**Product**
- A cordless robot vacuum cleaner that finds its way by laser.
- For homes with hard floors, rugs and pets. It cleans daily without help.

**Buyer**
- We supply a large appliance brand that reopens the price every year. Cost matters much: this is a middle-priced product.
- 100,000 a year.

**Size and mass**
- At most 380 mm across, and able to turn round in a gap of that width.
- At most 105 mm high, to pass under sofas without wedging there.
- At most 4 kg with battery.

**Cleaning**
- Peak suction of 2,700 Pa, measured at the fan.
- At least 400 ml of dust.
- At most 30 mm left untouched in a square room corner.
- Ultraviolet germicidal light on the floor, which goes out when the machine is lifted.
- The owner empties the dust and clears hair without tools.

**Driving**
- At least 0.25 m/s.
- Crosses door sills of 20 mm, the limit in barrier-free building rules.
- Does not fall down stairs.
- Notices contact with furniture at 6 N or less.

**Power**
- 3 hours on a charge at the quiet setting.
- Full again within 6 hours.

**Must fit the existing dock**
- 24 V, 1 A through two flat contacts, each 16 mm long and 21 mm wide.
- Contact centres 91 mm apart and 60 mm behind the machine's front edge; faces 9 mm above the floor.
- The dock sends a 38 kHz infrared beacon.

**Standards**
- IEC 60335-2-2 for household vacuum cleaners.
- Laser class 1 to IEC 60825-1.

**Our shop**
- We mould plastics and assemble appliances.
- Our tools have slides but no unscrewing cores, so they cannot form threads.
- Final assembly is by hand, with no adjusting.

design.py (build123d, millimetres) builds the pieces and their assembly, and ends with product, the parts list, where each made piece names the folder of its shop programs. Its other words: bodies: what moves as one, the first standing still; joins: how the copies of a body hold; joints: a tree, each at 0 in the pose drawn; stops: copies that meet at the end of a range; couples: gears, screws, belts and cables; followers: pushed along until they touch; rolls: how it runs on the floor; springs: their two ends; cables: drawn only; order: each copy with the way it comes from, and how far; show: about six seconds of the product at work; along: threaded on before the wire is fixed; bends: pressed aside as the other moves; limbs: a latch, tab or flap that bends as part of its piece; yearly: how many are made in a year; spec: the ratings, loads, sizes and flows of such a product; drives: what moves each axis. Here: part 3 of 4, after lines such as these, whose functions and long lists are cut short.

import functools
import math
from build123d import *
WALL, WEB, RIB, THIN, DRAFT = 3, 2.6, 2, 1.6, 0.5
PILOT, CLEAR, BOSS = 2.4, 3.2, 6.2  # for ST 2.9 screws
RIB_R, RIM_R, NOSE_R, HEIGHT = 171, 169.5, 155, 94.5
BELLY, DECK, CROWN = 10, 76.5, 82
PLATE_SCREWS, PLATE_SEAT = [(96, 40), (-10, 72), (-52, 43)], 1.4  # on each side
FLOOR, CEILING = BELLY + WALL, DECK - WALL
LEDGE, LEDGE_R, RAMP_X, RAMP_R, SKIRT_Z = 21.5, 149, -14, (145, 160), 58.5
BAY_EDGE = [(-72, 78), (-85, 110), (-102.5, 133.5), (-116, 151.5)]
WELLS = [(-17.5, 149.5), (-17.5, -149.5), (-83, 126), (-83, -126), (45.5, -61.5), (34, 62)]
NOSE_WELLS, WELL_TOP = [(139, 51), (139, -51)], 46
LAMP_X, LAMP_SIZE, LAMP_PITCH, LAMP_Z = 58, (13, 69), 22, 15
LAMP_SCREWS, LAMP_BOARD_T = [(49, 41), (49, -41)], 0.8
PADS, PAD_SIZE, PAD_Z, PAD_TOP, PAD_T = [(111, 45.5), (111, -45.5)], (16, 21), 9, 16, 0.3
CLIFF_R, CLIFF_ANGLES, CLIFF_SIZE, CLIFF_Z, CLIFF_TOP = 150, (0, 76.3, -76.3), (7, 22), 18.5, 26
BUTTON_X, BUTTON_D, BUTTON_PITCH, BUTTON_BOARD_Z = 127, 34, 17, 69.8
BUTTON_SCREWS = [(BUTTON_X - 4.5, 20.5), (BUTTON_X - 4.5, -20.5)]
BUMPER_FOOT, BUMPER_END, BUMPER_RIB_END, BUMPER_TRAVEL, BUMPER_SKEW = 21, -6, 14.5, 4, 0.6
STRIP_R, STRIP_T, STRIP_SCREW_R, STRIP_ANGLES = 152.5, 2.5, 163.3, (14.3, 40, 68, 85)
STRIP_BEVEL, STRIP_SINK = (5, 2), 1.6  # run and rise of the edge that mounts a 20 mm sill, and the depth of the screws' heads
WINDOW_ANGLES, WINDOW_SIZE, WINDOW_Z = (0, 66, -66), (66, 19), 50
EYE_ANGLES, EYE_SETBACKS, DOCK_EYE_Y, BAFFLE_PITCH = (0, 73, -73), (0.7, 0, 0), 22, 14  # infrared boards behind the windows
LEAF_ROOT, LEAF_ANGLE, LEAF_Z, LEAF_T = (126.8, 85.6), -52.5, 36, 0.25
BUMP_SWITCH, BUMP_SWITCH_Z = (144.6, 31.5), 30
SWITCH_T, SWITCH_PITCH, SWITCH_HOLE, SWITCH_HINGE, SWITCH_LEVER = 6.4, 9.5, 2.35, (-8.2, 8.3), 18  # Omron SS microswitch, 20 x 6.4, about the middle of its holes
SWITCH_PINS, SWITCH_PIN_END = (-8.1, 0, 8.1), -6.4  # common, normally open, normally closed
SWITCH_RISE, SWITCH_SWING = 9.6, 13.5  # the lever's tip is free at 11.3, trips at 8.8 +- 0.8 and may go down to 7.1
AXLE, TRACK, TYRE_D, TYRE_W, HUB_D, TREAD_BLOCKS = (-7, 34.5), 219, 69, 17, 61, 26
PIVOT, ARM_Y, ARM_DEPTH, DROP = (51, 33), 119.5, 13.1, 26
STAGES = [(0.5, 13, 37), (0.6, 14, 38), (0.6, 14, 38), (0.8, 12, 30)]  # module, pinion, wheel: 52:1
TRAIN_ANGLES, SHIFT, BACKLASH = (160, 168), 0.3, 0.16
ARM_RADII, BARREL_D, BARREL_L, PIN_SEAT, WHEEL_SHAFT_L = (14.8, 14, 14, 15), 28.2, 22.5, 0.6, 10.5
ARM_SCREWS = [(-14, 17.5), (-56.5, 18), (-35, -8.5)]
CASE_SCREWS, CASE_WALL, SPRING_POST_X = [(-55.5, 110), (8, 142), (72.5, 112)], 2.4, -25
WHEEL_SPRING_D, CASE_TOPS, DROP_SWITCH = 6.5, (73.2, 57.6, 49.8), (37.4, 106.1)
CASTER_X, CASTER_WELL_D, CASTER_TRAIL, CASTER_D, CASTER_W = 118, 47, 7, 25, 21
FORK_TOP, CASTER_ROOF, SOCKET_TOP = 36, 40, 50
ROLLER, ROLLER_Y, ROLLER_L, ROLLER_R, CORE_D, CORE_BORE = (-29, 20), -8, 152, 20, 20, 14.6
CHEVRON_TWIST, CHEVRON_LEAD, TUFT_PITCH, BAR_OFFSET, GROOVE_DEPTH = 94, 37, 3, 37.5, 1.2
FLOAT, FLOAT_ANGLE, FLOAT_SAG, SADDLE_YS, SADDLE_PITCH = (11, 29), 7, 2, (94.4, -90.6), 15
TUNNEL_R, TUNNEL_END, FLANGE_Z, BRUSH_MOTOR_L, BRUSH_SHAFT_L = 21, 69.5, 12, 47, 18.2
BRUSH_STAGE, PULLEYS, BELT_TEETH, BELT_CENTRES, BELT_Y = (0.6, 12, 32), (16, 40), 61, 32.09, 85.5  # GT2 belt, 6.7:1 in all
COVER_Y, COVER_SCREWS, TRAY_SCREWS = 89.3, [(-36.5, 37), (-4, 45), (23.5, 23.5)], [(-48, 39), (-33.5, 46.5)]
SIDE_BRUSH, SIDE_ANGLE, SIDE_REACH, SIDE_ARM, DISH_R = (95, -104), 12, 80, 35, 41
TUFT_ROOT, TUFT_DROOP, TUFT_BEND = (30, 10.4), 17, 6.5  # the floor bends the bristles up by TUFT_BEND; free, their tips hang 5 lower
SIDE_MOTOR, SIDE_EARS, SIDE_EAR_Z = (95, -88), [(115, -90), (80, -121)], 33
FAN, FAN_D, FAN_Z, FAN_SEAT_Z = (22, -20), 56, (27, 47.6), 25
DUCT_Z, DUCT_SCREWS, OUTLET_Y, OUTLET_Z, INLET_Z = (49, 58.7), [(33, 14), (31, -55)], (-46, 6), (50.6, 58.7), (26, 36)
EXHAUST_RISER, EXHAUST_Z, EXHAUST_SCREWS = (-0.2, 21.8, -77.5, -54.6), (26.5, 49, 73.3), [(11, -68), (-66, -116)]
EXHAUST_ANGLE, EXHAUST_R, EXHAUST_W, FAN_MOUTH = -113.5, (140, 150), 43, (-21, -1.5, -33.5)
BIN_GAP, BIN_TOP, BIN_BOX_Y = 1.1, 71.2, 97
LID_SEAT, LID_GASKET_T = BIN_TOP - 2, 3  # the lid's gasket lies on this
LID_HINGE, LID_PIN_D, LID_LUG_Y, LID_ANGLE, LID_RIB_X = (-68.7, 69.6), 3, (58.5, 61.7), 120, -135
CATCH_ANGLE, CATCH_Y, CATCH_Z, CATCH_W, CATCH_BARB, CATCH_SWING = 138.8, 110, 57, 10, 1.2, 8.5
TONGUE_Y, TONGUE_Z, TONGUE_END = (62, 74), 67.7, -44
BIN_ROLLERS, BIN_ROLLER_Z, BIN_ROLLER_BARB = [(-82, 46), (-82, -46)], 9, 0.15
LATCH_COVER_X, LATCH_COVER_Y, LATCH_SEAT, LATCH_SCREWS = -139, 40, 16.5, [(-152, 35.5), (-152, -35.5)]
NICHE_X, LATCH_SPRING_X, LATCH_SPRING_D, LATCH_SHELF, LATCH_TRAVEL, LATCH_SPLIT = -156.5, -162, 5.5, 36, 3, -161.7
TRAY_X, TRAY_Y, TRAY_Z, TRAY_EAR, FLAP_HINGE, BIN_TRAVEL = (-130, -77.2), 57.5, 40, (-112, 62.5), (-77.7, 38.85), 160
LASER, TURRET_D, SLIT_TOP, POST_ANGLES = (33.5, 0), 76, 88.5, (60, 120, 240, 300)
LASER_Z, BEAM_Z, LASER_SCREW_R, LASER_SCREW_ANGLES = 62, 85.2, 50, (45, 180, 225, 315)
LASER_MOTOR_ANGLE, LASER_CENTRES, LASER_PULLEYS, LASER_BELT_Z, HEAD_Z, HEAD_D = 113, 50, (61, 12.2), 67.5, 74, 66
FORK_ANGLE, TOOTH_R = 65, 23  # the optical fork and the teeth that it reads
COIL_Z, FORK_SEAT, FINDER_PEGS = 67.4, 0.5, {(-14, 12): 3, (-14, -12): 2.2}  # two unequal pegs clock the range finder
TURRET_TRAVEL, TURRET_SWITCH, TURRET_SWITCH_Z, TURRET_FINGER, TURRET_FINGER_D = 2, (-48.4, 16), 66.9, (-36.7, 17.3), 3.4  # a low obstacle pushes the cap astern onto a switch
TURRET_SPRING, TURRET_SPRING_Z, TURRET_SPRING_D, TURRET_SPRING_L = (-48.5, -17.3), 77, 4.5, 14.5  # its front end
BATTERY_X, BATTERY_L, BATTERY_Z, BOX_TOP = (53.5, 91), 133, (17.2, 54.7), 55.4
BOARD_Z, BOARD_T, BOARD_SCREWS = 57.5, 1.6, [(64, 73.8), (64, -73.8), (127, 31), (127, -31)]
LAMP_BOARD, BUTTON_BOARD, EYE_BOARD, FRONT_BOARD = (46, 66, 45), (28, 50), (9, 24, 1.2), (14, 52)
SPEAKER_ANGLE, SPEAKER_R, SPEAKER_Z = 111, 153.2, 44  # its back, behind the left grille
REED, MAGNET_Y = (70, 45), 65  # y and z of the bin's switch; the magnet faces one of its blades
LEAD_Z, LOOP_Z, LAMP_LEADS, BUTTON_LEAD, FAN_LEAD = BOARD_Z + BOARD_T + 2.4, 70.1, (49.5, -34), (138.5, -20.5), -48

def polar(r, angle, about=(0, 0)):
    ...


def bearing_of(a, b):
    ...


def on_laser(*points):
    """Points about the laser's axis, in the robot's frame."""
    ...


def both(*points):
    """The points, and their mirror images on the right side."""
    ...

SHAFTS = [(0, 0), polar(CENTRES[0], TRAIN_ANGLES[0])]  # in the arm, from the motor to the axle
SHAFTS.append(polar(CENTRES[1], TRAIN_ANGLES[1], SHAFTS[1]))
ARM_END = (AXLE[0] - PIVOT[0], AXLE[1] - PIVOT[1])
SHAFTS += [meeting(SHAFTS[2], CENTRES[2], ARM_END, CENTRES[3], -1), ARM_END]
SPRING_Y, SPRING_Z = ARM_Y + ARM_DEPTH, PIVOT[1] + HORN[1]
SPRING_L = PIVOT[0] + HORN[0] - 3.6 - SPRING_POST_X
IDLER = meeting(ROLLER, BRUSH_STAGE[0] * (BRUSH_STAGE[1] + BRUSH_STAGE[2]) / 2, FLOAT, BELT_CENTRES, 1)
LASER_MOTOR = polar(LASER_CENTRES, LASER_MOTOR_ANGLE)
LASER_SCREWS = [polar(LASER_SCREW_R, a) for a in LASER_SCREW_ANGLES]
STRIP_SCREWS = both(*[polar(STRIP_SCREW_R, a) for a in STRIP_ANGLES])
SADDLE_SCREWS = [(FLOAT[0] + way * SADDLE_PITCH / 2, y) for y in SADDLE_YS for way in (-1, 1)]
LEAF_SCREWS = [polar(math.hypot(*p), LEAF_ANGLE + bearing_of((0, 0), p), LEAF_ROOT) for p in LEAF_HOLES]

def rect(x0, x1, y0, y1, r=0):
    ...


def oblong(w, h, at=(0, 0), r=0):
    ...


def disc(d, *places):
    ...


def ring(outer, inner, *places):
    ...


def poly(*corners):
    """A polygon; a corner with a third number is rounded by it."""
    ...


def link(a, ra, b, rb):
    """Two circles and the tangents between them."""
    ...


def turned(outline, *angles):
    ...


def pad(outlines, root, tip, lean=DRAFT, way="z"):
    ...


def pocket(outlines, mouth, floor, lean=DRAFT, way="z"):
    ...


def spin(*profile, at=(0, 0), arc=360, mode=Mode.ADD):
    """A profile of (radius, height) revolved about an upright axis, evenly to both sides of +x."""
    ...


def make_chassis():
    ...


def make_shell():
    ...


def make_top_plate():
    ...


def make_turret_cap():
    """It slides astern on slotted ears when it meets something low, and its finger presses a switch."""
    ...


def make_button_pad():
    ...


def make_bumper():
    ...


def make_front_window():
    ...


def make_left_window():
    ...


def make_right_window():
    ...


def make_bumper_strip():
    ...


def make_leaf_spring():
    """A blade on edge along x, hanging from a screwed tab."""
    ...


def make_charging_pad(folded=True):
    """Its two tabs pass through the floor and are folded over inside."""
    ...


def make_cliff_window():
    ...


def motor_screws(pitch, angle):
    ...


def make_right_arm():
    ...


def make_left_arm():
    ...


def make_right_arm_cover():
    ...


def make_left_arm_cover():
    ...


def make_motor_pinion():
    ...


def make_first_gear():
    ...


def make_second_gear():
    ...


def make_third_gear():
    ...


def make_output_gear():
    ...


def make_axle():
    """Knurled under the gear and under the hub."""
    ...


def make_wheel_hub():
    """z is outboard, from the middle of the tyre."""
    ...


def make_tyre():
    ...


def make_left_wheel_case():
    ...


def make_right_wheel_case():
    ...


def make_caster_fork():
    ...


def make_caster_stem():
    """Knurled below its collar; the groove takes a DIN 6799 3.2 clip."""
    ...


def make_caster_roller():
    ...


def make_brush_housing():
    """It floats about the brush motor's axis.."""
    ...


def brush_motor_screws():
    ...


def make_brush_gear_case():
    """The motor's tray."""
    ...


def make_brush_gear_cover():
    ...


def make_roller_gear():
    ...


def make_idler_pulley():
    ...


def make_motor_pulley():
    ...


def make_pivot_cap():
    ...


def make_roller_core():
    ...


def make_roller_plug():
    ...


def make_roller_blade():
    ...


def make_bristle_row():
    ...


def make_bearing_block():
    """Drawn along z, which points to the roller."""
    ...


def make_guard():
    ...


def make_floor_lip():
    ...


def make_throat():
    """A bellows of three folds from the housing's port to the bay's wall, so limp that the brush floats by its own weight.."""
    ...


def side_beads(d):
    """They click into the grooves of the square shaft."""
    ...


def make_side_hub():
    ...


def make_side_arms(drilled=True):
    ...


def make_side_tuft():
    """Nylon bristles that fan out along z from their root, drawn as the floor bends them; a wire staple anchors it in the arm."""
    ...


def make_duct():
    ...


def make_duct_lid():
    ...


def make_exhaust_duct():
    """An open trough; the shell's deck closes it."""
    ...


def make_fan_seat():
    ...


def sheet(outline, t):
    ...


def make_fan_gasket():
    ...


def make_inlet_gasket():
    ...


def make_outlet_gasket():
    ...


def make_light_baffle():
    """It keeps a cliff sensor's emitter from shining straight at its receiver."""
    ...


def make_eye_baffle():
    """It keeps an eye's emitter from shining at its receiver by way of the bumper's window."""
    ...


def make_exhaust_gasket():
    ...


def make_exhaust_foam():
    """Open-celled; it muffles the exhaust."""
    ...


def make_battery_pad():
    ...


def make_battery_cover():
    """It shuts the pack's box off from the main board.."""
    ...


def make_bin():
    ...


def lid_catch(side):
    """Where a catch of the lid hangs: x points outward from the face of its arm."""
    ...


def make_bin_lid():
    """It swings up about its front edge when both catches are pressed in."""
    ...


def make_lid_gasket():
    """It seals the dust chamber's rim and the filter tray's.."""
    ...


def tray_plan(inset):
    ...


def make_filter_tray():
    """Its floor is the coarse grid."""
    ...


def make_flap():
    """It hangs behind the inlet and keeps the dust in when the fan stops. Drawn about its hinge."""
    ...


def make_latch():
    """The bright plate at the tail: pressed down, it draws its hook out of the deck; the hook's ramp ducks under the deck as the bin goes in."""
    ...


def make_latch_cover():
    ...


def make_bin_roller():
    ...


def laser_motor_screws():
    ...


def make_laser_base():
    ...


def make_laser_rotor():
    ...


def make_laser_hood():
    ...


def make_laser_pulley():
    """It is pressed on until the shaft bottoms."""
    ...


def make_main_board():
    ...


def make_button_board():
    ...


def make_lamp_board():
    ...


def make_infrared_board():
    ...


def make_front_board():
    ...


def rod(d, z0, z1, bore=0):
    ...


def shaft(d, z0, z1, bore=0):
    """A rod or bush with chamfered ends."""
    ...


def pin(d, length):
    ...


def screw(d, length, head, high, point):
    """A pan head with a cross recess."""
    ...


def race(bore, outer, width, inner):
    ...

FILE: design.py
def motor_can(d, length, boss, boss_h, shaft_d, pitch, thread, encoder=False):
    """The front lies on z = 0, the can at -z, the screws along x."""
    with BuildPart() as can:
        spin((0, boss_h), (boss / 2, boss_h), (boss / 2, 0), (d / 2, 0, 0.9), (d / 2, 2.5 - length), (d / 2 - 0.5, 2.5 - length), (d / 2 - 0.5, -length), (3.5, -length), (3.5, -length - 2), (0, -length - 2))
        pad([oblong(0.4, 2.6, (way * d * 0.33, 0)) for way in (-1, 1)], -length, -length - 3, 0)
        if encoder:  # a round board with two Hall sensors and the plug
            pad(disc(d - 1), -length - 1.5, -length - 3, 0)
            pad([oblong(3.5, 11, (-9, 0)), oblong(1.5, 4, (8, 0)), oblong(4, 1.5, (0, 8))], -length - 3, -length - 7, 0)
        pocket(disc(shaft_d + 0.04), boss_h, -length - 4, 0)
        pocket(disc(thread, (-pitch / 2, 0), (pitch / 2, 0)), 0, -3.2, 0)
    return can.part


def make_wheel_motor_rotor():
    with BuildPart() as rotor:
        add(shaft(2, -37, WHEEL_SHAFT_L))
        pad(disc(13), -34.3, -37, 0)  # the encoder's magnet
    return rotor.part


def make_side_gearmotor():
    """Drawn about its output, at its true height."""
    here = lambda p: (p[0] - SIDE_BRUSH[0], p[1] - SIDE_BRUSH[1])
    with BuildPart() as unit:
        pad(link((0, 0), 13.5, here(SIDE_MOTOR), 13.5), 26, 37, 0)
        pad(disc(26), 26, 20.8, 0)
        pad([link(here(p), 3.8, (0, 0), 7) for p in SIDE_EARS], SIDE_EAR_Z, SIDE_EAR_Z + RIB, 0)
        pad(disc(24.4, here(SIDE_MOTOR)), 37, 56, 0)
        pad([oblong(0.4, 2.6, polar(8, a, here(SIDE_MOTOR))) for a in (0, 180)], 56, 59, 0)
        pocket(disc(CLEAR, *map(here, SIDE_EARS)), 26, 36, 0)
        pocket(disc(6.1), 20, 34, 0)
    return unit.part


def make_side_output():
    with BuildPart() as output:
        pad(disc(6), 34, 19.8, 0)
        pad(oblong(4, 4), 19.8, 15, 0)
        pocket(side_beads(0.85), -3, 3, 0, "y")
    return output.part


def make_blower():
    low, high = FAN_Z
    mouth = lambda inset: rect(FAN_MOUTH[0] + inset, FAN_MOUTH[1] - inset, FAN_MOUTH[2], -10)
    with BuildPart() as blower:
        pad(disc(FAN_D) + mouth(0), low, high, 0)
        pad(disc(36), low, 16, 0)  # the motor and its driver
        pad(Rot(0, 0, FAN_LEAD) * rect(27, 30, -3, 3), low, low + 6, 0)  # outlet of its lead
        pocket(disc(FAN_D - 3) + mouth(1.5), low + 1.5, high - 1.5, 0)
        pocket(disc(28), high - 2, high, 0)
        pocket(disc(3.05), 18, low + 2, 0)
    return blower.part


def make_impeller():
    low, high = FAN_Z[0] + WALL, FAN_Z[1] - WALL
    with BuildPart() as impeller:
        spin((0, 18), (1.5, 18), (1.5, low), (23, low), (23, low + 1.2), (6, low + 1.2), (2, low + 7), (0, low + 7))
        pad(turned(link((11, 0), 0.5, polar(22.4, 35), 0.5), *range(0, 360, 40)), low + 1, high, 0)
        pad(ring(46, 27), high - 1, high, 0)
    return impeller.part


def make_filter():
    """Pleats in a soft frame."""
    low, high = TRAY_Z + THIN, OUTLET_Z[0] - 0.2
    y0, pleats = THIN + 1 - TRAY_Y, 28
    folds = [(y0 - k * y0 / pleats, low + 0.5 if k % 2 else high - 1.5) for k in range(2 * pleats + 1)]
    with BuildPart() as hepa:
        pad(tray_plan(THIN - 0.04) - tray_plan(THIN + 1.2), low, high, 0)
        pad(poly(*folds, *[(y, z + 1.2) for y, z in folds[::-1]]), TRAY_X[0] + THIN + 1, TRAY_X[1] - THIN - 1, 0, "x")
    return hepa.part


def make_battery():
    """Eight 18650 cells, two by two by two, and their protection board in a sleeve."""
    with BuildPart() as pack:
        pad(rect(*BATTERY_X, *BATTERY_Z, 8), -BATTERY_L / 2, BATTERY_L / 2, 0, "y")
    return pack.part


def make_switch_case():
    (x, y), middle = SWITCH_HINGE, SWITCH_T / 2
    with BuildPart() as case:
        pad(rect(-9.9, 9.9, -2.9, 6.6) - disc(SWITCH_HOLE, (-SWITCH_PITCH / 2, 0), (SWITCH_PITCH / 2, 0)), 0, SWITCH_T, 0)
        pad([rect(x - 1, x + 1, 6.6, y - 0.5), rect(-3.2, -1.6, 6.6, 7.4)], middle - 1.8, middle + 1.8, 0)  # the lever's bearing and the plunger
        pad([rect(pin_x - 1, pin_x + 1, SWITCH_PIN_END, -2.9) for pin_x in SWITCH_PINS], middle - 0.25, middle + 0.25, 0)
    return case.part


def make_switch_lever():
    with BuildPart() as lever:
        pad(Pos(*SWITCH_HINGE) * Rot(0, 0, SWITCH_RISE) * (rect(0, SWITCH_LEVER, -0.3, 0) + disc(1)), SWITCH_T / 2 - 1.8, SWITCH_T / 2 + 1.8, 0)
    return lever.part


def make_speaker():
    with BuildPart() as speaker:
        spin((0, 4), (5, 3.4), (11.5, 5), (14, 5), (14, 3.4), (11.5, 3.4), (11, 2.4), (6.75, 2.4), (6.75, 0), (0, 0))
    return speaker.part


def make_clip():
    with BuildPart() as clip:
        pad(ring(7, 3.2) - poly((0, -1.3), (4, -1.6), (4, 1.6), (0, 1.3)), 0, 0.6, 0)
    return clip.part


def make_range_finder():
    """Laser diode, lens and line sensor on their board; drawn about the head's axis."""
    with BuildPart() as module:
        pad(rect(-20, 18, -19, 19, 4) - [disc(d, p) for p, d in FINDER_PEGS.items()], HEAD_Z + RIB, HEAD_Z + RIB + 1.2, 0)
        pad(rect(6, 18, -18, 18, 1), HEAD_Z + RIB + 1, SLIT_TOP + 0.4, 0)
        pad([disc(6, (-12, BEAM_Z)), disc(7, (10.5, BEAM_Z))], 18, 27, 0, "x")
    return module.part


def make_optical_fork():
    with BuildPart() as fork:
        pad(poly((-3.5, 0), (3.5, 0), (3.5, 8.5), (1.4, 8.5), (1.4, 4), (-1.4, 4), (-1.4, 8.5), (-3.5, 8.5)), -3, 3, 0, "y")
    return fork.part


def belt_point(s, h):
    """The point s along the toothed belt, clockwise from the top of the motor's pulley, and h outside its pitch line."""
    r1, r2 = (n / math.pi for n in PULLEYS)
    a = math.asin((r1 - r2) / BELT_CENTRES)
    run, wrap = BELT_CENTRES * math.cos(a), r2 * (math.pi - 2 * a)
    if s < run:
        return (r1 + h) * math.sin(a) + s * math.cos(a), (r1 + h) * math.cos(a) - s * math.sin(a)
    if s < run + wrap:
        return polar(r2 + h, math.degrees(math.pi / 2 - a - (s - run) / r2), (BELT_CENTRES, 0))
    if (s := s - run - wrap) < run:
        return BELT_CENTRES + (r2 + h) * math.sin(a) - s * math.cos(a), -(r2 + h) * math.cos(a) - s * math.sin(a)
    return polar(r1 + h, math.degrees(a - math.pi / 2 - (s - run) / r1))


def make_toothed_belt():
    tooth = [(-0.6, -0.26), (-0.45, -0.72), (0, -0.95), (0.45, -0.72), (0.6, -0.26)]
    inside = [belt_point(2 * k + 1 + u, h) for k in range(BELT_TEETH) for u, h in tooth]
    with BuildPart() as belt:
        pad(link((0, 0), PULLEYS[0] / math.pi + 0.38, (BELT_CENTRES, 0), PULLEYS[1] / math.pi + 0.38) - poly(*inside), -3, 3, 0)
    return belt.part


def make_round_belt():
    path = link((0, 0), LASER_PULLEYS[0] / 2, LASER_MOTOR, LASER_PULLEYS[1] / 2).wire()
    with BuildPart() as belt:
        with BuildSketch(Plane(path @ 0, z_dir=path % 0)):
            Circle(1)
        sweep(path=path)
    return belt.part


# ---------------------------------------------------------------- places
SIDES = {"left": 1, "right": -1}


def meshing(phase, a, teeth_a, b, teeth_b):
    """The angle at which a wheel at b meshes with the wheel at a."""
    way = bearing_of(a, b)
    return way + 180 + 180 / teeth_b - (phase - way) * teeth_a / teeth_b


PHASES = [0]
for k, (_, pinion, wheel) in enumerate(STAGES):
    PHASES.append(meshing(PHASES[k], SHAFTS[k], pinion, SHAFTS[k + 1], wheel))
BELT_WAY = bearing_of(FLOAT, IDLER)
MOTOR_PHASE = BELT_WAY - bearing_of((0, 0), belt_point(2 * BELT_TEETH - 1, 0))
IDLER_PHASE = BELT_WAY - bearing_of((BELT_CENTRES, 0), belt_point(BELT_TEETH, 0))
ROLLER_PHASE = meshing(IDLER_PHASE, IDLER, BRUSH_STAGE[1], ROLLER, BRUSH_STAGE[2])


def lying(place, y, turn=0, way=1):
    """z along the robot's y, through place (x, z)."""
    c, s = polar(1, turn)
    return Location(Plane((place[0], y, place[1]), x_dir=(c, 0, s), z_dir=(0, way, 0)))


def arm_point(place):
    return PIVOT[0] + place[0], PIVOT[1] + place[1]


def in_arms(places=((0, 0),), out=0, turn=0):
    return [lying(arm_point(p), side * (ARM_Y + out), turn, side) for side in SIDES.values() for p in places]


def at(place, z, turn=0):
    return Location((*place, z), (0, 0, turn))


def under(place, z, turn=0):
    return at(place, z, turn) * Rot(180, 0, 0)


def facing(place, turn):
    """z level and outward, at the bearing turn."""
    return Location(Plane(place, x_dir=(0, 0, -1), z_dir=(*polar(1, turn), 0)))


def lean_at(z, root):
    return abs(z - root) * math.tan(math.radians(DRAFT))


def on_wall(x, z, lean=DRAFT):
    """A flat piece on the front of a wall that passes through x at the height z, and leans forward."""
    return Location((x - z * math.tan(math.radians(lean)), 0, 0), (0, lean, 0)) * Location(Plane.YZ)


def switch_place(place, z, side):
    """The lever faces forward, and its tip lies toward that side."""
    return Location(Plane((*place, z + SWITCH_T * (side > 0)), x_dir=(0, side, 0), z_dir=(0, 0, -side)))


SWITCHES = {**{f"{name} drop switch": switch_place((DROP_SWITCH[0], side * DROP_SWITCH[1]), CASE_TOPS[2], side) for name, side in SIDES.items()},
            **{f"{name} bump switch": switch_place((BUMP_SWITCH[0], side * BUMP_SWITCH[1]), BUMP_SWITCH_Z, side) for name, side in SIDES.items()},
            "turret switch": switch_place(*on_laser(TURRET_SWITCH), TURRET_SWITCH_Z, 1)}
LEAVES = [at(LEAF_ROOT, LEAF_Z, LEAF_ANGLE), Rot(180, 0, 0) * at(LEAF_ROOT, -LEAF_Z, LEAF_ANGLE)]
CASTER_AXLE = (CASTER_X - CASTER_TRAIL, CASTER_D / 2)
BLOCK_Y = ROLLER_Y - ROLLER_L / 2 - 3.6
EYE_R = NOSE_R - 0.6 - lean_at(WINDOW_Z, CEILING) + 0.05
FRONT_R = EYE_R - EYE_SETBACKS[0]
TURRET_SPRING_ENDS = [(x, y, TURRET_SPRING_Z) for x, y in on_laser((TURRET_SPRING[0] - TURRET_SPRING_L, TURRET_SPRING[1]), TURRET_SPRING)]

if __name__ == "__main__":
    big_screw, small_screw, short_screw, long_screw = screw(2.9, 9.5, 5.5, 2.4, 2.3), *[screw(2.2, length, 4.2, 1.8, 1.8) for length in (6.5, 4.5, 9.5)]
    motor_screw, laser_motor_screw = screw(2.5, 4, 5, 2.1, 0.3), screw(2, 4, 4, 1.6, 0.25)
    pinion, first, second, third, output, axle, hub, tyre = make_motor_pinion(), make_first_gear(), make_second_gear(), make_third_gear(), make_output_gear(), make_axle(), make_wheel_hub(), make_tyre()
    wheel_motor, wheel_rotor = motor_can(24.4, 30.8, 6.4, 1.5, 2, 17, 2.5, encoder=True), make_wheel_motor_rotor()
    gear_pin, bush, wheel_spring = pin(2, 14), shaft(9, 0, 5, 5), rod(WHEEL_SPRING_D, 0, SPRING_L, 4.9)
    switch, lever, leaf, contact = make_switch_case(), make_switch_lever(), make_leaf_spring(), make_charging_pad()
    cliff_window, baffle, infrared_board, pivot_cap, outlet_gasket = make_cliff_window(), make_light_baffle(), make_infrared_board(), make_pivot_cap(), make_outlet_gasket()
    blade, bristles, tuft, bin_roller, long_pin = make_roller_blade(), make_bristle_row(), make_side_tuft(), make_bin_roller(), pin(2, 16)
    eye_baffle, here = make_eye_baffle(), Location()
    assembly = Compound(children=[
        here * make_chassis(),  # Chassis-1
        here * make_shell(),  # Upper shell-1
        here * make_top_plate(),  # Top plate-1
        *[under(p, CEILING) * small_screw for p in both(*PLATE_SCREWS)],  # Plate screw
        at(LASER, 0) * make_turret_cap(),  # Turret cap-1
        facing(TURRET_SPRING_ENDS[0], 0) * rod(TURRET_SPRING_D, 0, TURRET_SPRING_L, 3.7),  # Turret spring-1
        at((BUTTON_X, 0), 0) * make_button_pad(),  # Button pad-1
        *[under(p, WELL_TOP - RIB) * big_screw for p in WELLS + NOSE_WELLS],  # Body screw
        here * make_bumper(),  # Bumper-1
        here * make_front_window(),  # Front window-1
        here * make_left_window(),  # Left window-1
        here * make_right_window(),  # Right window-1
        here * make_bumper_strip(),  # Bumper strip-1
        *[under(p, BUMPER_FOOT - STRIP_T + STRIP_SINK) * small_screw for p in STRIP_SCREWS],  # Strip screw
        *[place * leaf for place in LEAVES],  # Leaf spring
        *[at((x, side * y), z) * small_screw for side, z in ((1, LEAF_Z + 5), (-1, LEAF_Z - 5 + LEAF_T)) for x, y in LEAF_SCREWS],  # Leaf screw
        *[place * switch for place in SWITCHES.values()],  # Microswitch
        *[place * lever for place in SWITCHES.values()],  # Switch lever
        *[at(p, PAD_Z) * contact for p in PADS],  # Charging pad
        *[at(polar(CLIFF_R, a), 0, a) * cliff_window for a in CLIFF_ANGLES],  # Cliff window
        *[at(polar(CLIFF_R, a), CLIFF_Z + 1.5, a) * baffle for a in CLIFF_ANGLES],  # Light baffle
        *[under(polar(CLIFF_R, a), CLIFF_TOP + EYE_BOARD[2], a) * infrared_board for a in CLIFF_ANGLES],  # Infrared board
        *[facing((*polar(EYE_R, a), WINDOW_Z), a) * infrared_board for a in EYE_ANGLES[1:]],  # Infrared board
        facing((FRONT_R, 0, WINDOW_Z), 0) * make_front_board(),  # Front board-1
        *[facing((*polar(EYE_R + EYE_BOARD[2], a), WINDOW_Z), a) * eye_baffle for a in EYE_ANGLES[1:]],  # Eye baffle
        *[facing((FRONT_R + EYE_BOARD[2], k * BAFFLE_PITCH, WINDOW_Z), 0) * eye_baffle for k in (-1, 0, 1)],  # Eye baffle
        at((LAMP_X, 0), BELLY + 1) * sheet(oblong(LAMP_SIZE[0] + 3, LAMP_SIZE[1] + 3), 2),  # Lamp window-1
        under((0, 0), LAMP_Z + LAMP_BOARD_T) * make_lamp_board(),  # Lamp board-1
        *[at(p, LAMP_Z + LAMP_BOARD_T) * short_screw for p in LAMP_SCREWS],  # Lamp screw
        at((BUTTON_X, 0), BUTTON_BOARD_Z) * make_button_board(),  # Button board-1
        *[under(p, BUTTON_BOARD_Z) * small_screw for p in BUTTON_SCREWS],  # Button screw
        at((0, 0), BOARD_Z) * make_main_board(),  # Main board-1
        *[at(p, BOARD_Z + BOARD_T) * small_screw for p in BOARD_SCREWS],  # Main board screw
        here * make_battery(),  # Battery-1
        at((sum(BATTERY_X) / 2, 0), BOX_TOP - 1) * make_battery_pad(),  # Battery pad-1
        here * make_battery_cover(),  # Battery cover-1
        facing((*polar(SPEAKER_R - lean_at(SPEAKER_Z - 6.75, BELLY), SPEAKER_ANGLE), SPEAKER_Z), SPEAKER_ANGLE) * make_speaker(),  # Speaker-1
        facing((BAY_EDGE[0][0] + 2.82 - lean_at(REED[1], BELLY), *REED), 0) * sheet(oblong(3, 14, r=0.5), 3),  # Reed switch-1
        in_arms()[0] * make_left_arm(),  # Left arm-1
        in_arms()[1] * make_right_arm(),  # Right arm-1
        in_arms()[0] * make_left_arm_cover(),  # Left arm cover-1
        in_arms()[1] * make_right_arm_cover(),  # Right arm cover-1
        *[place * small_screw for place in in_arms(ARM_SCREWS, ARM_DEPTH + 1)],  # Arm screw
        *[place * wheel_motor for place in in_arms(turn=TRAIN_ANGLES[0] + 90)],  # Wheel motor
        *[place * wheel_rotor for place in in_arms()],  # Wheel motor rotor
        *[place * motor_screw for place in in_arms(motor_screws(17, TRAIN_ANGLES[0]), THIN)],  # Motor screw
        *[place * gear_pin for place in in_arms(SHAFTS[1:3], PIN_SEAT)],  # Gear pin
        *[place * long_pin for place in in_arms([SHAFTS[3]], PIN_SEAT - 2)],  # Long gear pin
        *[place * bush for pair in zip(in_arms([ARM_END], -3.4), in_arms([ARM_END], -9.4)) for place in pair],  # Axle bush
        *[place * pinion for place in in_arms()],  # Motor pinion
        *[place * first for place in in_arms([SHAFTS[1]], turn=PHASES[1])],  # First gear
        *[place * second for place in in_arms([SHAFTS[2]], turn=PHASES[2])],  # Second gear
        *[place * third for place in in_arms([SHAFTS[3]], turn=PHASES[3])],  # Third gear
        *[place * output for place in in_arms([ARM_END], turn=PHASES[4])],  # Output gear

        *[place * axle for place in in_arms([ARM_END])],  # Axle
        *[place * hub for place in in_arms([ARM_END], TRACK / 2 - ARM_Y)],  # Wheel hub
        *[lying(AXLE, side * TRACK / 2, way=-1) * tyre for side in SIDES.values()],  # Tyre
        here * make_left_wheel_case(),  # Left wheel case-1
        here * make_right_wheel_case(),  # Right wheel case-1
        *[at((x, side * y), PIVOT[1] + RIB) * big_screw for side in SIDES.values() for x, y in CASE_SCREWS],  # Case screw
        *[facing((SPRING_POST_X, side * SPRING_Y, SPRING_Z), 0) * wheel_spring for side in SIDES.values()],  # Wheel spring
        at((CASTER_X, 0), 0) * make_caster_fork(),  # Caster fork-1
        at((CASTER_X, 0), 0) * make_caster_stem(),  # Caster stem-1
        at((CASTER_X, 0), SOCKET_TOP + 0.17) * make_clip(),  # Caster clip-1
        lying(CASTER_AXLE, -15) * pin(3, 30),  # Caster pin-1
        lying(CASTER_AXLE, 0) * make_caster_roller(),  # Caster roller-1
        here * make_brush_housing(),  # Brush housing-1
        here * make_throat(),  # Throat-1
        here * make_brush_gear_case(),  # Brush gear case-1
        here * make_brush_gear_cover(),  # Brush gear cover-1
        *[lying(p, TUNNEL_END + RIB) * small_screw for p in TRAY_SCREWS],  # Tray screw
        *[lying(p, COVER_Y + THIN) * small_screw for p in COVER_SCREWS],  # Cover screw
        lying(FLOAT, TUNNEL_END, 90) * motor_can(27.7, BRUSH_MOTOR_L, 10, 2, 2.3, 16, 2.5),  # Brush motor-1
        lying(FLOAT, TUNNEL_END) * shaft(2.3, -BRUSH_MOTOR_L - 1, BRUSH_SHAFT_L),  # Brush motor rotor-1
        *[lying(p, TUNNEL_END + 1.5) * motor_screw for p in brush_motor_screws()],  # Motor screw
        lying(FLOAT, TUNNEL_END, MOTOR_PHASE) * make_motor_pulley(),  # Motor pulley-1
        lying(FLOAT, BELT_Y, BELT_WAY) * make_toothed_belt(),  # Brush belt-1
        lying(IDLER, TUNNEL_END, IDLER_PHASE) * make_idler_pulley(),  # Reduction pulley-1
        lying(IDLER, TUNNEL_END + 1.2) * pin(2, 20),  # Pulley pin-1
        lying(ROLLER, TUNNEL_END, ROLLER_PHASE) * make_roller_gear(),  # Roller gear-1
        lying(ROLLER, TUNNEL_END + 1) * race(10, 19, 5, False),  # Gear bearing outer-1
        lying(ROLLER, TUNNEL_END + 1) * race(10, 19, 5, True),  # Gear bearing inner-1
        lying(ROLLER, ROLLER_Y, ROLLER_PHASE) * make_roller_core(),  # Roller core-1
        lying(ROLLER, ROLLER_Y) * make_roller_plug(),  # Roller plug-1
        *[lying(ROLLER, ROLLER_Y, CHEVRON_LEAD - 90 + 120 * k) * bristles for k in range(3)],  # Bristle row
        *[lying(ROLLER, ROLLER_Y, CHEVRON_LEAD - CHEVRON_TWIST / 2 - 30 + 120 * k) * blade for k in range(3)],  # Roller blade
        lying(ROLLER, BLOCK_Y - 4) * pin(3, 14),  # Roller pin-1
        lying(ROLLER, BLOCK_Y - 4) * race(3, 7, 3, False),  # End bearing outer-1
        lying(ROLLER, BLOCK_Y - 4) * race(3, 7, 3, True),  # End bearing inner-1
        lying(ROLLER, BLOCK_Y) * make_bearing_block(),  # Bearing block-1
        here * make_guard(),  # Brush guard-1
        here * make_floor_lip(),  # Floor lip-1
        *[at((FLOAT[0], y), FLOAT[1]) * pivot_cap for y in SADDLE_YS],  # Pivot cap
        *[at(p, FLOAT[1] + RIB) * small_screw for p in SADDLE_SCREWS],  # Cap screw
        at(SIDE_BRUSH, 0) * make_side_gearmotor(),  # Side gearmotor-1
        at(SIDE_BRUSH, 0, SIDE_ANGLE) * make_side_output(),  # Side gearmotor output-1
        *[at(p, SIDE_EAR_Z + RIB) * big_screw for p in SIDE_EARS],  # Gearmotor screw
        at(SIDE_BRUSH, 0, SIDE_ANGLE) * make_side_hub(),  # Side brush hub-1
        at(SIDE_BRUSH, 0, SIDE_ANGLE) * make_side_arms(),  # Side brush arms-1
        *[at(SIDE_BRUSH, TUFT_ROOT[1], SIDE_ANGLE + 120 * k) * Location((TUFT_ROOT[0], 0, 0), (0, 90 + TUFT_DROOP, 0)) * tuft for k in range(3)],  # Side bristle tuft
        at(FAN, 0) * make_fan_seat(),  # Fan seat-1
        at(FAN, 0) * make_blower(),  # Suction fan-1
        at(FAN, 0) * make_impeller(),  # Fan impeller-1
        at(FAN, FAN_Z[1]) * make_fan_gasket(),  # Fan gasket-1
        lying((0, 0), FAN[1] + FAN_MOUTH[2], way=-1) * make_exhaust_gasket(),  # Exhaust gasket-1
        here * make_exhaust_duct(),  # Exhaust duct-1
        *[at(p, z + THIN) * small_screw for p, z in zip(EXHAUST_SCREWS, EXHAUST_Z)],  # Exhaust screw
        facing((*polar(EXHAUST_R[1] - THIN - 6.1, EXHAUST_ANGLE), (EXHAUST_Z[1] + THIN + EXHAUST_Z[2]) / 2), EXHAUST_ANGLE) * make_exhaust_foam(),  # Exhaust foam-1
        here * make_duct(),  # Duct-1
        here * make_duct_lid(),  # Duct lid-1
        *[at(p, DUCT_Z[0] + THIN) * small_screw for p in DUCT_SCREWS],  # Duct screw
        here * make_bin(),  # Bin-1
        here * make_bin_lid(),  # Bin lid-1
        here * make_filter_tray(),  # Filter tray-1
        *[at(p, LID_SEAT) * small_screw for p in both(TRAY_EAR)],  # Filter tray screw
        here * make_filter(),  # Filter-1
        at((FLAP_HINGE[0], 0), FLAP_HINGE[1]) * make_flap(),  # Inlet flap-1
        at((0, 0), BIN_TOP - LID_GASKET_T) * make_lid_gasket(),  # Lid gasket-1
        on_wall(BAY_EDGE[0][0] - BIN_GAP, BELLY) * make_inlet_gasket(),  # Inlet gasket-1
        *[place * outlet_gasket for place in (on_wall(BAY_EDGE[0][0] - BIN_GAP, BELLY), on_wall(TRAY_X[1], TRAY_Z), on_wall(BAY_EDGE[0][0] + 2.8, BELLY, -DRAFT))],  # Outlet gasket
        facing((BAY_EDGE[0][0] - BIN_GAP - WALL - 3.03 + lean_at(REED[1], BELLY), MAGNET_Y, REED[1]), 0) * rod(6, 0, 3),  # Bin magnet-1
        here * make_latch(),  # Bin latch-1
        at((LATCH_SPRING_X, 0), LATCH_SEAT) * rod(LATCH_SPRING_D, 0, LATCH_SHELF - LATCH_SEAT, 4.5),  # Latch spring-1
        here * make_latch_cover(),  # Latch cover-1
        *[under(p, LATCH_SEAT - RIB) * small_screw for p in LATCH_SCREWS],  # Latch screw
        *[lying((x, BIN_ROLLER_Z), y) * bin_roller for x, y in BIN_ROLLERS],  # Bin roller
        *[lying((x, BIN_ROLLER_Z), y - 8) * long_pin for x, y in BIN_ROLLERS],  # Bin roller pin
        at(LASER, 0) * make_laser_base(),  # Laser base-1
        *[at(p, DECK + 1) * long_screw for p in on_laser(*LASER_SCREWS)],  # Turret screw
        at(LASER, HEAD_Z - 8) * race(20, 32, 7, False),  # Laser bearing outer-1
        at(LASER, HEAD_Z - 8) * race(20, 32, 7, True),  # Laser bearing inner-1
        at(LASER, 0) * make_laser_rotor(),  # Laser rotor-1
        at(LASER, 0) * make_range_finder(),  # Laser range finder-1
        at(LASER, 0) * make_laser_hood(),  # Laser hood-1
        at(LASER, LASER_Z + THIN) * rod(14, 0, 3, 5),  # Sending coil-1
        at(LASER, COIL_Z) * rod(16.45, 0, 3, 5),  # Receiving coil-1
        at(polar(TOOTH_R, FORK_ANGLE, LASER), LASER_Z + THIN - FORK_SEAT, FORK_ANGLE) * make_optical_fork(),  # Laser encoder fork-1
        at(polar(LASER_CENTRES, LASER_MOTOR_ANGLE, LASER), LASER_Z, LASER_MOTOR_ANGLE + 90) * motor_can(24.4, 12.3, 6, 1.2, 2, 17, 2),  # Laser motor-1
        at(polar(LASER_CENTRES, LASER_MOTOR_ANGLE, LASER), LASER_Z) * shaft(2, -13, LASER_BELT_Z + 2.1 - LASER_Z),  # Laser motor rotor-1
        *[at((LASER[0] + x, y), LASER_Z + THIN) * laser_motor_screw for x, y in laser_motor_screws()],  # Laser motor screw
        at(polar(LASER_CENTRES, LASER_MOTOR_ANGLE, LASER), 0) * make_laser_pulley(),  # Laser pulley-1
        at(LASER, LASER_BELT_Z) * make_round_belt(),  # Laser belt-1
    ])


# ---------------------------------------------------------------- the product
def made(material, finish, *names, **more):
    return {name: {"folder": name.lower().replace(" ", "_"), "material": material, "finish": finish, **more} for name in names}


def bought(what, *names, **more):
    return {name: {"bought": what, **more} for name in names}


def motor(what, name, grams, pitch, d, thread_pitch):
    holes = [{"male": False, "d": d, "pitch": thread_pitch, "from": [x, 0, 0], "to": [x, 0, -3.2]} for x in (-pitch / 2, pitch / 2)]
    return {**bought(what, name, material="steel", finish="zinc steel", grams=grams, threads=holes), **bought(what, f"{name} rotor", material="steel", finish="steel")}


def some(name, first, last=None):
    return [f"{name}-{n}" for n in (range(first, last + 1) if last else range(1, first + 1))]


def put(copies, way=(0, 0, 1), travel=80):
    return {"put": [copies] if isinstance(copies, str) else copies, "from": list(way), "travel": travel}


def hinge(name, on, place, axis, **more):
    return {"name": name, "type": "hinge", "on": on, "moves": name, "at": list(place), "axis": list(axis), **more}


def across(place, y):
    return place[0], y, place[1]


UP, DOWN, AHEAD, ASTERN, PORT, STARBOARD = (0, 0, 1), (0, 0, -1), (1, 0, 0), (-1, 0, 0), (0, 1, 0), (0, -1, 0)
BLACK, GLOSS, GREY, SMOKED, POM = "#1d1d1f plastic", "#0b0b0d gloss plastic", "#343436 plastic", "#5c5d60 frosted plastic", "acetal (POM)"

pieces = {
    **made("PC-ABS V0", BLACK, "Chassis", "Upper shell", "Battery cover"),
    **made("PC-ABS", BLACK, "Turret cap", "Duct", "Duct lid", "Exhaust duct", "Laser base", "Laser rotor", "Laser hood"),
    **made("ABS", BLACK, "Bumper", "Bumper strip", "Wheel hub", "Brush housing", "Brush gear case", "Brush gear cover", "Roller core", "Roller plug", "Brush guard"),
    **made("PA6-GF30", BLACK, "Left arm", "Right arm", "Left arm cover", "Right arm cover", "Left wheel case", "Right wheel case"),
    **made("PC", GLOSS, "Top plate"),
    **made("ABS", GREY, "Filter tray", "Inlet flap", "Latch cover"),
    **made("ABS", "#b4b6b9 plastic", "Bin latch"),
    **made("PC", SMOKED, "Bin", "Bin lid"),
    **made("PC", GLOSS, "Front window", "Left window", "Right window", "Cliff window"),  # a black grade that passes infrared
    **made(POM, "white plastic", "Motor pinion", "Second gear", "Motor pulley", "Roller gear", "Laser pulley"),
    **made("PA6", "#e6dfc8 plastic", "First gear", "Reduction pulley"),
    **made("sintered steel", "steel", "Third gear", "Output gear"),  # oil-filled: the third gear is its own bearing, at 0.02 m/s and 4.4 MPa at most
    **made(POM, BLACK, "Caster fork", "Pivot cap", "Bearing block", "Side brush hub", "Bin roller"),
    **made("PA6", BLACK, "Caster roller"),
    **made("TPE", "black rubber", "Tyre", "Side brush arms", "Fan seat"),
    **made("rubber NR", "black rubber", "Throat"),  # 30 Shore A
    **made("rubber NBR", "#2e2e30 rubber", "Roller blade", "Floor lip"),
    **made("silicone", "black rubber", "Button pad"),
    **made("foam", "dark grey foam", "Fan gasket", "Inlet gasket", "Outlet gasket", "Lid gasket", "Light baffle", "Eye baffle", "Exhaust gasket", "Exhaust foam", "Battery pad"),
    **made("cold-heading steel C10C", "zinc steel", "Axle", "Caster stem"),
    **made("brass C260", "nickel", "Charging pad", set=True),
    **made("stainless spring steel 301", "stainless steel", "Leaf spring", flexible=True),
    **made("spring steel", "steel", "Wheel spring", "Latch spring", "Turret spring"),
    **made("FR4", "green", "Main board", "Button board", "Infrared board", "Front board"),
    **made("FR4", "white", "Lamp board"),
    **bought("TAPPING 2.9x9.5", "Body screw", "Case screw", "Gearmotor screw", finish="blackened steel"),
    **bought("TAPPING 2.2x6.5", "Strip screw", "Leaf screw", "Arm screw", "Tray screw", "Cover screw", "Cap screw", "Latch screw", "Main board screw", "Button screw", "Plate screw", "Duct screw", "Exhaust screw", "Filter tray screw", finish="blackened steel"),
    **bought("TAPPING 2.2x4.5", "Lamp screw"),
    **bought("TAPPING 2.2x9.5", "Turret screw"),
    **bought("ISO7045 M2.5x4", "Motor screw"),  # the motors' screws come with a locking patch
    **bought("ISO7045 M2x4", "Laser motor screw"),
    **bought("ISO2338 2x14", "Gear pin"),
    **bought("ISO2338 2x20", "Pulley pin"),
    **bought("ISO2338 2x16", "Long gear pin", "Bin roller pin"),
    **bought("ISO2338 3x14", "Roller pin"),
    **bought("ISO2338 3x30", "Caster pin"),
    **bought("DIN6799 3.2", "Caster clip"),
    **bought("MAGNET 6x3", "Bin magnet"),
    **bought("BEARING 6800", "Gear bearing outer", "Gear bearing inner"),
    **bought("BEARING 683", "End bearing outer", "End bearing inner"),
    **bought("BEARING 6804", "Laser bearing outer", "Laser bearing inner"),
    **bought("sintered bronze bush 5 x 9 x 5", "Axle bush", material="sintered bronze SINT-A50, oil-soaked", finish="bronze", grams=1.4),
    **motor("brushed DC motor 370, 12 V, 5600 rpm, knurled shaft, with Hall encoder and suppression capacitors", "Wheel motor", 55, 17, 2.5, 0.45),
    **motor("brushed DC motor 395, 12 V, 9500 rpm, long knurled shaft, with suppression capacitors", "Brush motor", 94, 16, 2.5, 0.45),
    **motor("brushed DC motor 300, 6 V, 5000 rpm, knurled shaft, with suppression capacitor", "Laser motor", 22, 17, 2, 0.4),
    **bought("brushed DC gear motor 12 V 2 W, 50:1, 160 rpm, with suppression capacitor", "Side gearmotor", material="steel", finish=BLACK, grams=62),
    **bought("brushed DC gear motor 12 V 2 W, 50:1, 160 rpm, with suppression capacitor", "Side gearmotor output", material="steel", finish="steel", grams=3),
    **bought("brushless suction motor 14.4 V 40 W, 26000 rpm, 2700 Pa, with 46 mm fan wheel, scroll, driver and Hall speed sensor", "Suction fan", material="PBT", finish=GREY, grams=128),
    **bought("brushless suction motor 14.4 V 40 W, 26000 rpm, 2700 Pa, with 46 mm fan wheel, scroll, driver and Hall speed sensor", "Fan impeller", material="PBT", finish="white plastic", grams=22),
    **bought("lithium-ion battery pack 4S2P 18650, 14.4 V 6 Ah, with protection board and thermistor", "Battery", material="PVC", finish="#2a5fb4 plastic", grams=400),
    **bought("timing belt GT2, 6 wide, endless, 122 long, 61 teeth", "Brush belt", material="rubber", finish="black rubber", grams=0.9, flexible=True),
    **bought("round drive belt 2 mm, NBR 70 Shore A, endless, 220 long", "Laser belt", material="rubber NBR", finish="black rubber", grams=0.8, flexible=True),
    **bought("microswitch SS-01GL with hinge lever, gold contacts, 0.1 A", "Microswitch", material="pbt", finish="black plastic", grams=1.5),
    **bought("microswitch SS-01GL with hinge lever, gold contacts, 0.1 A", "Switch lever", material="stainless steel 301", finish="stainless steel", grams=0.2),
    **bought("moulded reed switch 14 x 3 x 3, 10 W", "Reed switch", material="PBT", finish="black plastic", grams=0.4),
    **bought("voice loudspeaker, 28 mm, 8 ohm, 1 W", "Speaker", material="zinc steel", finish="zinc steel", grams=5.5),
    **bought("fused silica pane 72 x 16 x 2, frosted", "Lamp window", material="glass", finish="#505053 frosted", grams=5),
    **bought("pleated HEPA filter 112 x 50 x 9, washable", "Filter", material="PET", finish="white", grams=18),
    **bought("nylon bristle strip, tufts at 3 mm, 150 long", "Bristle row", material="PA6", finish=GREY, grams=3, flexible=True),
    **bought("nylon bristle tuft 2.6 x 50", "Side bristle tuft", material="PA6", finish="#8e8e90 plastic", grams=0.3, flexible=True),
    **bought("laser triangulation range finder 5 V 1 W, class 1, 8 m", "Laser range finder", material="aluminium", finish="grey", grams=32),
    **bought("wireless power coil 14 mm, 5 V 1.5 W, with driver and infrared data receiver", "Sending coil", material="copper", finish="copper", grams=3),
    **bought("wireless power coil 16 mm, 5 V 1.5 W, with rectifier and infrared data sender", "Receiving coil", material="copper", finish="copper", grams=3),
    **bought("slotted optical encoder fork, 3 mm gap", "Laser encoder fork", material="PC", finish="black plastic", grams=0.5),
}

bodies = {
    "frame": ["Chassis-1"],
    "bumper": ["Bumper-1", "Bumper strip-1", "Front window-1", "Left window-1", "Right window-1", *some("Strip screw", 8)],
    "caster swivel": ["Caster fork-1", "Caster stem-1", "Caster clip-1", "Caster pin-1"],
    "caster roller": ["Caster roller-1"],
    "brush float": ["Brush housing-1", "Brush gear case-1", "Brush gear cover-1", *some("Tray screw", 2), *some("Cover screw", 3), "Brush motor-1", *some("Motor screw", 5, 6), "Brush belt-1", "Pulley pin-1",
                    "Gear bearing outer-1", "End bearing outer-1", "Bearing block-1", "Brush guard-1", "Floor lip-1"],
    "main brush": ["Roller core-1", "Roller plug-1", "Roller pin-1", "Roller gear-1", "Gear bearing inner-1", "End bearing inner-1", *some("Bristle row", 3), *some("Roller blade", 3)],
    "brush pulley": ["Reduction pulley-1"],
    "brush rotor": ["Brush motor rotor-1", "Motor pulley-1"],
    "side brush": ["Side gearmotor output-1", "Side brush hub-1", "Side brush arms-1", *some("Side bristle tuft", 3)],
    "fan": ["Fan impeller-1"],
    "laser head": ["Laser rotor-1", "Laser hood-1", "Laser range finder-1", "Receiving coil-1", "Laser bearing inner-1"],
    "laser rotor": ["Laser motor rotor-1", "Laser pulley-1"],
    "turret": ["Turret cap-1"],
    "bin": ["Bin-1", "Filter tray-1", *some("Filter tray screw", 2), "Filter-1", "Inlet gasket-1", *some("Outlet gasket", 2), "Bin magnet-1", "Latch cover-1", "Latch spring-1", *some("Latch screw", 2), *some("Bin roller pin", 2)],
    "bin lid": ["Bin lid-1", "Lid gasket-1"],
    "bin latch": ["Bin latch-1"],
    "inlet flap": ["Inlet flap-1"],
}

EYE_BOARDS = [*some("Infrared board", 4, 5), "Front board-1"]
joins = [
    ["Lamp window-1", "Chassis-1", "glue"], ["Speaker-1", "Chassis-1", "glue"], ["Reed switch-1", "Chassis-1", "glue"], ["Battery pad-1", "Battery cover-1", "glue"],
    *[[f"{name} window-1", "Bumper-1", "glue"] for name in ("Front", "Left", "Right")],
    *[[copy, "Chassis-1", "stake"] for copy in some("Charging pad", 2)],
    *[[copy, "Chassis-1", "glue"] for copy in some("Cliff window", 3)],
    *[[copy, window, "glue"] for name in ("Infrared board", "Light baffle") for copy, window in zip(some(name, 3), some("Cliff window", 3))],
    *[[board, "Upper shell-1", "glue"] for board in EYE_BOARDS], *[[baffle, board, "glue"] for baffle, board in zip(some("Eye baffle", 5), EYE_BOARDS + EYE_BOARDS[-1:] * 2)],
    *[[copy, "Chassis-1", "press"] for copy in some("Microswitch", 3, 4)], ["Microswitch-5", "Laser base-1", "press"],
    ["Caster stem-1", "Caster fork-1", "press"], ["Caster pin-1", "Caster fork-1", "snap"],
    ["Throat-1", "Chassis-1", "glue"], ["Brush guard-1", "Brush housing-1", "snap"], ["Floor lip-1", "Brush guard-1", "glue"],
    ["Pulley pin-1", "Brush gear case-1", "press"], ["Gear bearing outer-1", "Brush gear case-1", "press"], ["Gear bearing inner-1", "Roller gear-1", "press"], ["Motor pulley-1", "Brush motor rotor-1", "press"],
    ["Roller plug-1", "Roller core-1", "weld"], ["Roller pin-1", "Roller plug-1", "press"], ["End bearing inner-1", "Roller pin-1", "press"], ["End bearing outer-1", "Bearing block-1", "press"],
    *[[copy, "Roller core-1", "glue"] for copy in some("Bristle row", 3) + some("Roller blade", 3)],
    ["Side brush hub-1", "Side gearmotor output-1", "snap"], ["Side brush arms-1", "Side brush hub-1", "press"], *[[copy, "Side brush arms-1", "press"] for copy in some("Side bristle tuft", 3)],
    ["Fan seat-1", "Chassis-1", "press"], ["Suction fan-1", "Fan seat-1", "press"], ["Fan gasket-1", "Suction fan-1", "glue"], ["Exhaust gasket-1", "Suction fan-1", "glue"], ["Exhaust foam-1", "Exhaust duct-1", "glue"], ["Duct lid-1", "Duct-1", "weld"],
    ["Lid gasket-1", "Bin lid-1", "glue"], ["Inlet gasket-1", "Bin-1", "glue"], *[[copy, wall, "glue"] for copy, wall in zip(some("Outlet gasket", 3), ("Bin-1", "Filter tray-1", "Chassis-1"))],
    ["Bin magnet-1", "Bin-1", "glue"], ["Filter-1", "Filter tray-1", "press"], *[[copy, "Bin-1", "snap"] for copy in some("Bin roller pin", 2)],
    ["Laser bearing outer-1", "Laser base-1", "glue"], ["Laser bearing inner-1", "Laser rotor-1", "glue"], ["Laser hood-1", "Laser rotor-1", "glue"], ["Laser range finder-1", "Laser rotor-1", "glue"],
    ["Sending coil-1", "Laser base-1", "glue"], ["Receiving coil-1", "Laser rotor-1", "glue"], ["Laser encoder fork-1", "Laser base-1", "glue"], ["Laser pulley-1", "Laser motor rotor-1", "press"],
]

joints = [
    {"name": "bumper", "type": "slide", "on": "frame", "moves": "bumper", "at": [RIM_R, 0, WINDOW_Z], "axis": ASTERN, "range": [0, BUMPER_TRAVEL]},  # a slanting knock also skews it on its two pegs
    hinge("caster swivel", "frame", (CASTER_X, 0, FORK_TOP), UP),
    hinge("caster roller", "caster swivel", across(CASTER_AXLE, 0), PORT),
    hinge("brush float", "frame", across(FLOAT, 0), PORT, range=[-FLOAT_SAG, FLOAT_ANGLE], holds_by="load", lifted=True),  # it rides on the floor by its weight: a carpet lifts it, and it sinks into a dip
    hinge("main brush", "brush float", across(ROLLER, ROLLER_Y), PORT),
    hinge("brush pulley", "brush float", across(IDLER, BELT_Y), PORT),
    hinge("brush rotor", "brush float", across(FLOAT, BELT_Y), PORT),
    hinge("side brush", "frame", (*SIDE_BRUSH, LEDGE), UP),
    hinge("fan", "frame", (*FAN, FAN_Z[0]), UP),
    hinge("laser head", "frame", (*LASER, LASER_BELT_Z), UP),
    hinge("laser rotor", "frame", (*polar(LASER_CENTRES, LASER_MOTOR_ANGLE, LASER), LASER_BELT_Z), UP),
    {"name": "bin", "type": "slide", "on": "frame", "moves": "bin", "at": [TONGUE_END, 0, TONGUE_Z], "axis": ASTERN, "range": [0, BIN_TRAVEL], "comes_out": True, "after": {"bin latch": LATCH_TRAVEL}, "holds_by": ["Bin latch-1", "Upper shell-1"]},
    {"name": "bin latch", "type": "slide", "on": "bin", "moves": "bin latch", "at": [LATCH_SPRING_X, 0, LATCH_SHELF], "axis": DOWN, "range": [0, LATCH_TRAVEL]},
    hinge("inlet flap", "bin", across(FLAP_HINGE, ROLLER_Y), PORT, range=[0, 90], holds_by="load"),
    hinge("bin lid", "bin", across(LID_HINGE, 0), PORT, range=[0, LID_ANGLE], after={"bin": BIN_TRAVEL, **{f"{name} catch": CATCH_SWING for name in SIDES}}, holds_by=["Bin lid-1", "Bin-1"]),
    {"name": "turret", "type": "slide", "on": "frame", "moves": "turret", "at": [*LASER, DECK], "axis": ASTERN, "range": [0, TURRET_TRAVEL]},
]
limbs = [{"name": f"{name} catch", "of": "Bin lid-1", "box": [[x - 7, y - 6.5, CATCH_Z - 8], [x + 7, y + 6.5, BIN_TOP - 0.1]], "at": [x, y, BIN_TOP], "axis": [*polar(1, side * CATCH_ANGLE + 90), 0], "range": [0, CATCH_SWING]}
         for name, side in SIDES.items() for x, y, _ in [lid_catch(side).position]]
stops = [
    {"joint": "bumper", "at": 0, "between": ["Bumper-1", "Upper shell-1"]}, {"joint": "bumper", "at": BUMPER_TRAVEL, "between": ["Bumper-1", "Chassis-1"]},
    {"joint": "brush float", "at": -FLOAT_SAG, "between": ["Brush gear cover-1", "Chassis-1"]}, {"joint": "brush float", "at": FLOAT_ANGLE, "between": ["Brush housing-1", "Duct-1"]},
    {"joint": "bin latch", "at": 0, "between": ["Bin latch-1", "Bin-1"]}, {"joint": "bin latch", "at": LATCH_TRAVEL, "between": ["Bin latch-1", "Latch cover-1"]},
    {"joint": "bin lid", "at": LID_ANGLE, "between": ["Bin lid-1", "Bin-1"]},
    *[{"joint": "turret", "at": end, "between": ["Turret cap-1", "Upper shell-1"]} for end in (0, TURRET_TRAVEL)],
]
couples = [
    {"follows": "brush pulley", "drive": "main brush", "ratio": -BRUSH_STAGE[2] / BRUSH_STAGE[1], "between": ["Reduction pulley-1", "Roller gear-1"]},
    {"follows": "brush rotor", "drive": "brush pulley", "between": ["Motor pulley-1", "Reduction pulley-1"], "belt": "Brush belt-1"},
    {"follows": "laser rotor", "drive": "laser head", "between": ["Laser pulley-1", "Laser rotor-1"], "belt": "Laser belt-1"},
]
drives = [
    {"joint": "main brush", "by": ["Brush motor-1", "Brush motor rotor-1"], "rated": 0.048, "peak": 0.15, "speed": 7200},
    {"joint": "side brush", "by": ["Side gearmotor-1", "Side gearmotor output-1"], "rated": 0.04, "peak": 0.12, "speed": 960},
    {"joint": "fan", "by": ["Suction fan-1", "Fan impeller-1"], "rated": 0.01, "peak": 0.02, "speed": 156000},
    {"joint": "laser head", "by": ["Laser motor-1", "Laser motor rotor-1"], "rated": 0.0027, "peak": 0.012, "speed": 2160},
]
springs = [{"copy": "Latch spring-1", "from": ["bin", [LATCH_SPRING_X, 0, LATCH_SEAT]], "to": ["bin latch", [LATCH_SPRING_X, 0, LATCH_SHELF]]},
           {"copy": "Turret spring-1", "from": ["frame", TURRET_SPRING_ENDS[0]], "to": ["turret", TURRET_SPRING_ENDS[1]]}]
followers, wheel_order = [], []

for n, (name, side) in enumerate(SIDES.items(), 1):
    arm, tray, cover, case, out = f"{name} suspension", f"{name.title()} arm-1", f"{name.title()} arm cover-1", f"{name.title()} wheel case-1", (0, side, 0)
    inward = (0, -side, 0)
    pins, bushes, screws, motor_bolts = [*some("Gear pin", 2 * n - 1, 2 * n), f"Long gear pin-{n}"], some("Axle bush", 2 * n - 1, 2 * n), some("Arm screw", 3 * n - 2, 3 * n), some("Motor screw", 2 * n - 1, 2 * n)
    gears = [f"{gear}-{n}" for gear in ("Motor pinion", "First gear", "Second gear", "Third gear", "Output gear")]
    shafts = [f"{name} {shaft}" for shaft in ("rotor", "first gear", "second gear", "third gear", "wheel")]
    bodies[arm] = [tray, cover, f"Wheel motor-{n}", *pins, *bushes, *screws, *motor_bolts]
    bodies.update({shaft: [gear] for shaft, gear in zip(shafts, gears)})
    bodies[shafts[0]].append(f"Wheel motor rotor-{n}")
    bodies[shafts[4]] += [f"Axle-{n}", f"Wheel hub-{n}", f"Tyre-{n}"]
    bodies[f"{name} bin roller"] = [f"Bin roller-{n}"]
    joins += [[copy, tray, "press"] for copy in pins + bushes]
    joins += [[gears[0], f"Wheel motor rotor-{n}", "press"], [gears[4], f"Axle-{n}", "press"], [f"Wheel hub-{n}", f"Axle-{n}", "press"], [f"Tyre-{n}", f"Wheel hub-{n}", "press"], [f"Microswitch-{n}", case, "press"]]
    joints.append(hinge(arm, "frame", across(PIVOT, side * ARM_Y), STARBOARD, range=[0, DROP], lifted=True))
    joints += [hinge(shaft, arm, across(arm_point(p), side * (TRACK / 2 if p == ARM_END else ARM_Y)), PORT) for shaft, p in zip(shafts, SHAFTS)]
    joints.append(hinge(f"{name} bin roller", "bin", across((BIN_ROLLERS[n - 1][0], BIN_ROLLER_Z), BIN_ROLLERS[n - 1][1]), PORT))
    stops += [{"joint": arm, "at": 0, "between": [tray, case]}, {"joint": arm, "at": DROP, "between": [cover, case]}]
    couples += [{"follows": shafts[k], "drive": shafts[k + 1], "ratio": -wheel / pinion, "between": gears[k:k + 2]} for k, (_, pinion, wheel) in reversed(list(enumerate(STAGES)))]
    drives.append({"joint": shafts[4], "by": [f"Wheel motor-{n}", f"Wheel motor rotor-{n}"], "rated": 0.11, "peak": 0.55, "speed": 500})
    springs.append({"copy": f"Wheel spring-{n}", "from": ["frame", [SPRING_POST_X, side * SPRING_Y, SPRING_Z]], "to": [arm, [SPRING_POST_X + SPRING_L, side * SPRING_Y, SPRING_Z]]})
    wheel_order += [
        {"group": f"{name} wheel module", "steps": [
            {"put": [tray]}, put(bushes[0], out, 30), put(bushes[1], inward, 30), put(pins, out, 30), put([f"Wheel motor-{n}", f"Wheel motor rotor-{n}"], inward, 50), put(motor_bolts, out, 30),
            *[put(copy, out, 40) for copy in (gears[0], gears[4], f"Axle-{n}")], put(f"Wheel hub-{n}", inward, 40),  # the press bears on the axle's head while the case is open
            *[put(copy, out, 40) for copy in (gears[3], gears[1], gears[2], cover, screws)], put(f"Tyre-{n}", inward, 40)]},
        put(f"@{name} wheel module"), put(case), put(some("Case screw", 3 * n - 2, 3 * n)), put([f"Microswitch-{n}", f"Switch lever-{n}"]), put(f"Wheel spring-{n}")]

for n, (name, place) in enumerate(SWITCHES.items(), 1):
    plane = Plane(place)
    bodies[name] = [f"Switch lever-{n}"]
    joints.append(hinge(name, "frame", plane.from_local_coords((*SWITCH_HINGE, SWITCH_T / 2)), -plane.z_dir, range=[0, SWITCH_SWING]))
    followers.append({"joint": name, "between": [f"Switch lever-{n}", ("Left arm-1", "Right arm-1", "Bumper-1", "Bumper-1", "Turret cap-1")[n - 1]], "toward": -1})

order = [
    {"put": ["Chassis-1"]}, put(some("Charging pad", 2), DOWN, 20), put("Lamp window-1"), put("Lamp board-1"), put(some("Lamp screw", 2)), put(some("Cliff window", 3)), put(some("Light baffle", 3)), put(some("Infrared board", 3)),
    put(["Microswitch-3", "Switch lever-3"]), put(["Microswitch-4", "Switch lever-4"]), put(some("Leaf spring", 2)), put(some("Leaf screw", 4)), put("Speaker-1"),
    {"group": "caster", "steps": [{"put": ["Caster fork-1"]}, put("Caster stem-1"), {"group": "caster wheel", "steps": [{"put": ["Caster roller-1"]}, put("Caster pin-1", PORT, 40)]}, put("@caster wheel", DOWN, 30)]},
    put("@caster", DOWN, 50), put("Caster clip-1", ASTERN, 10),
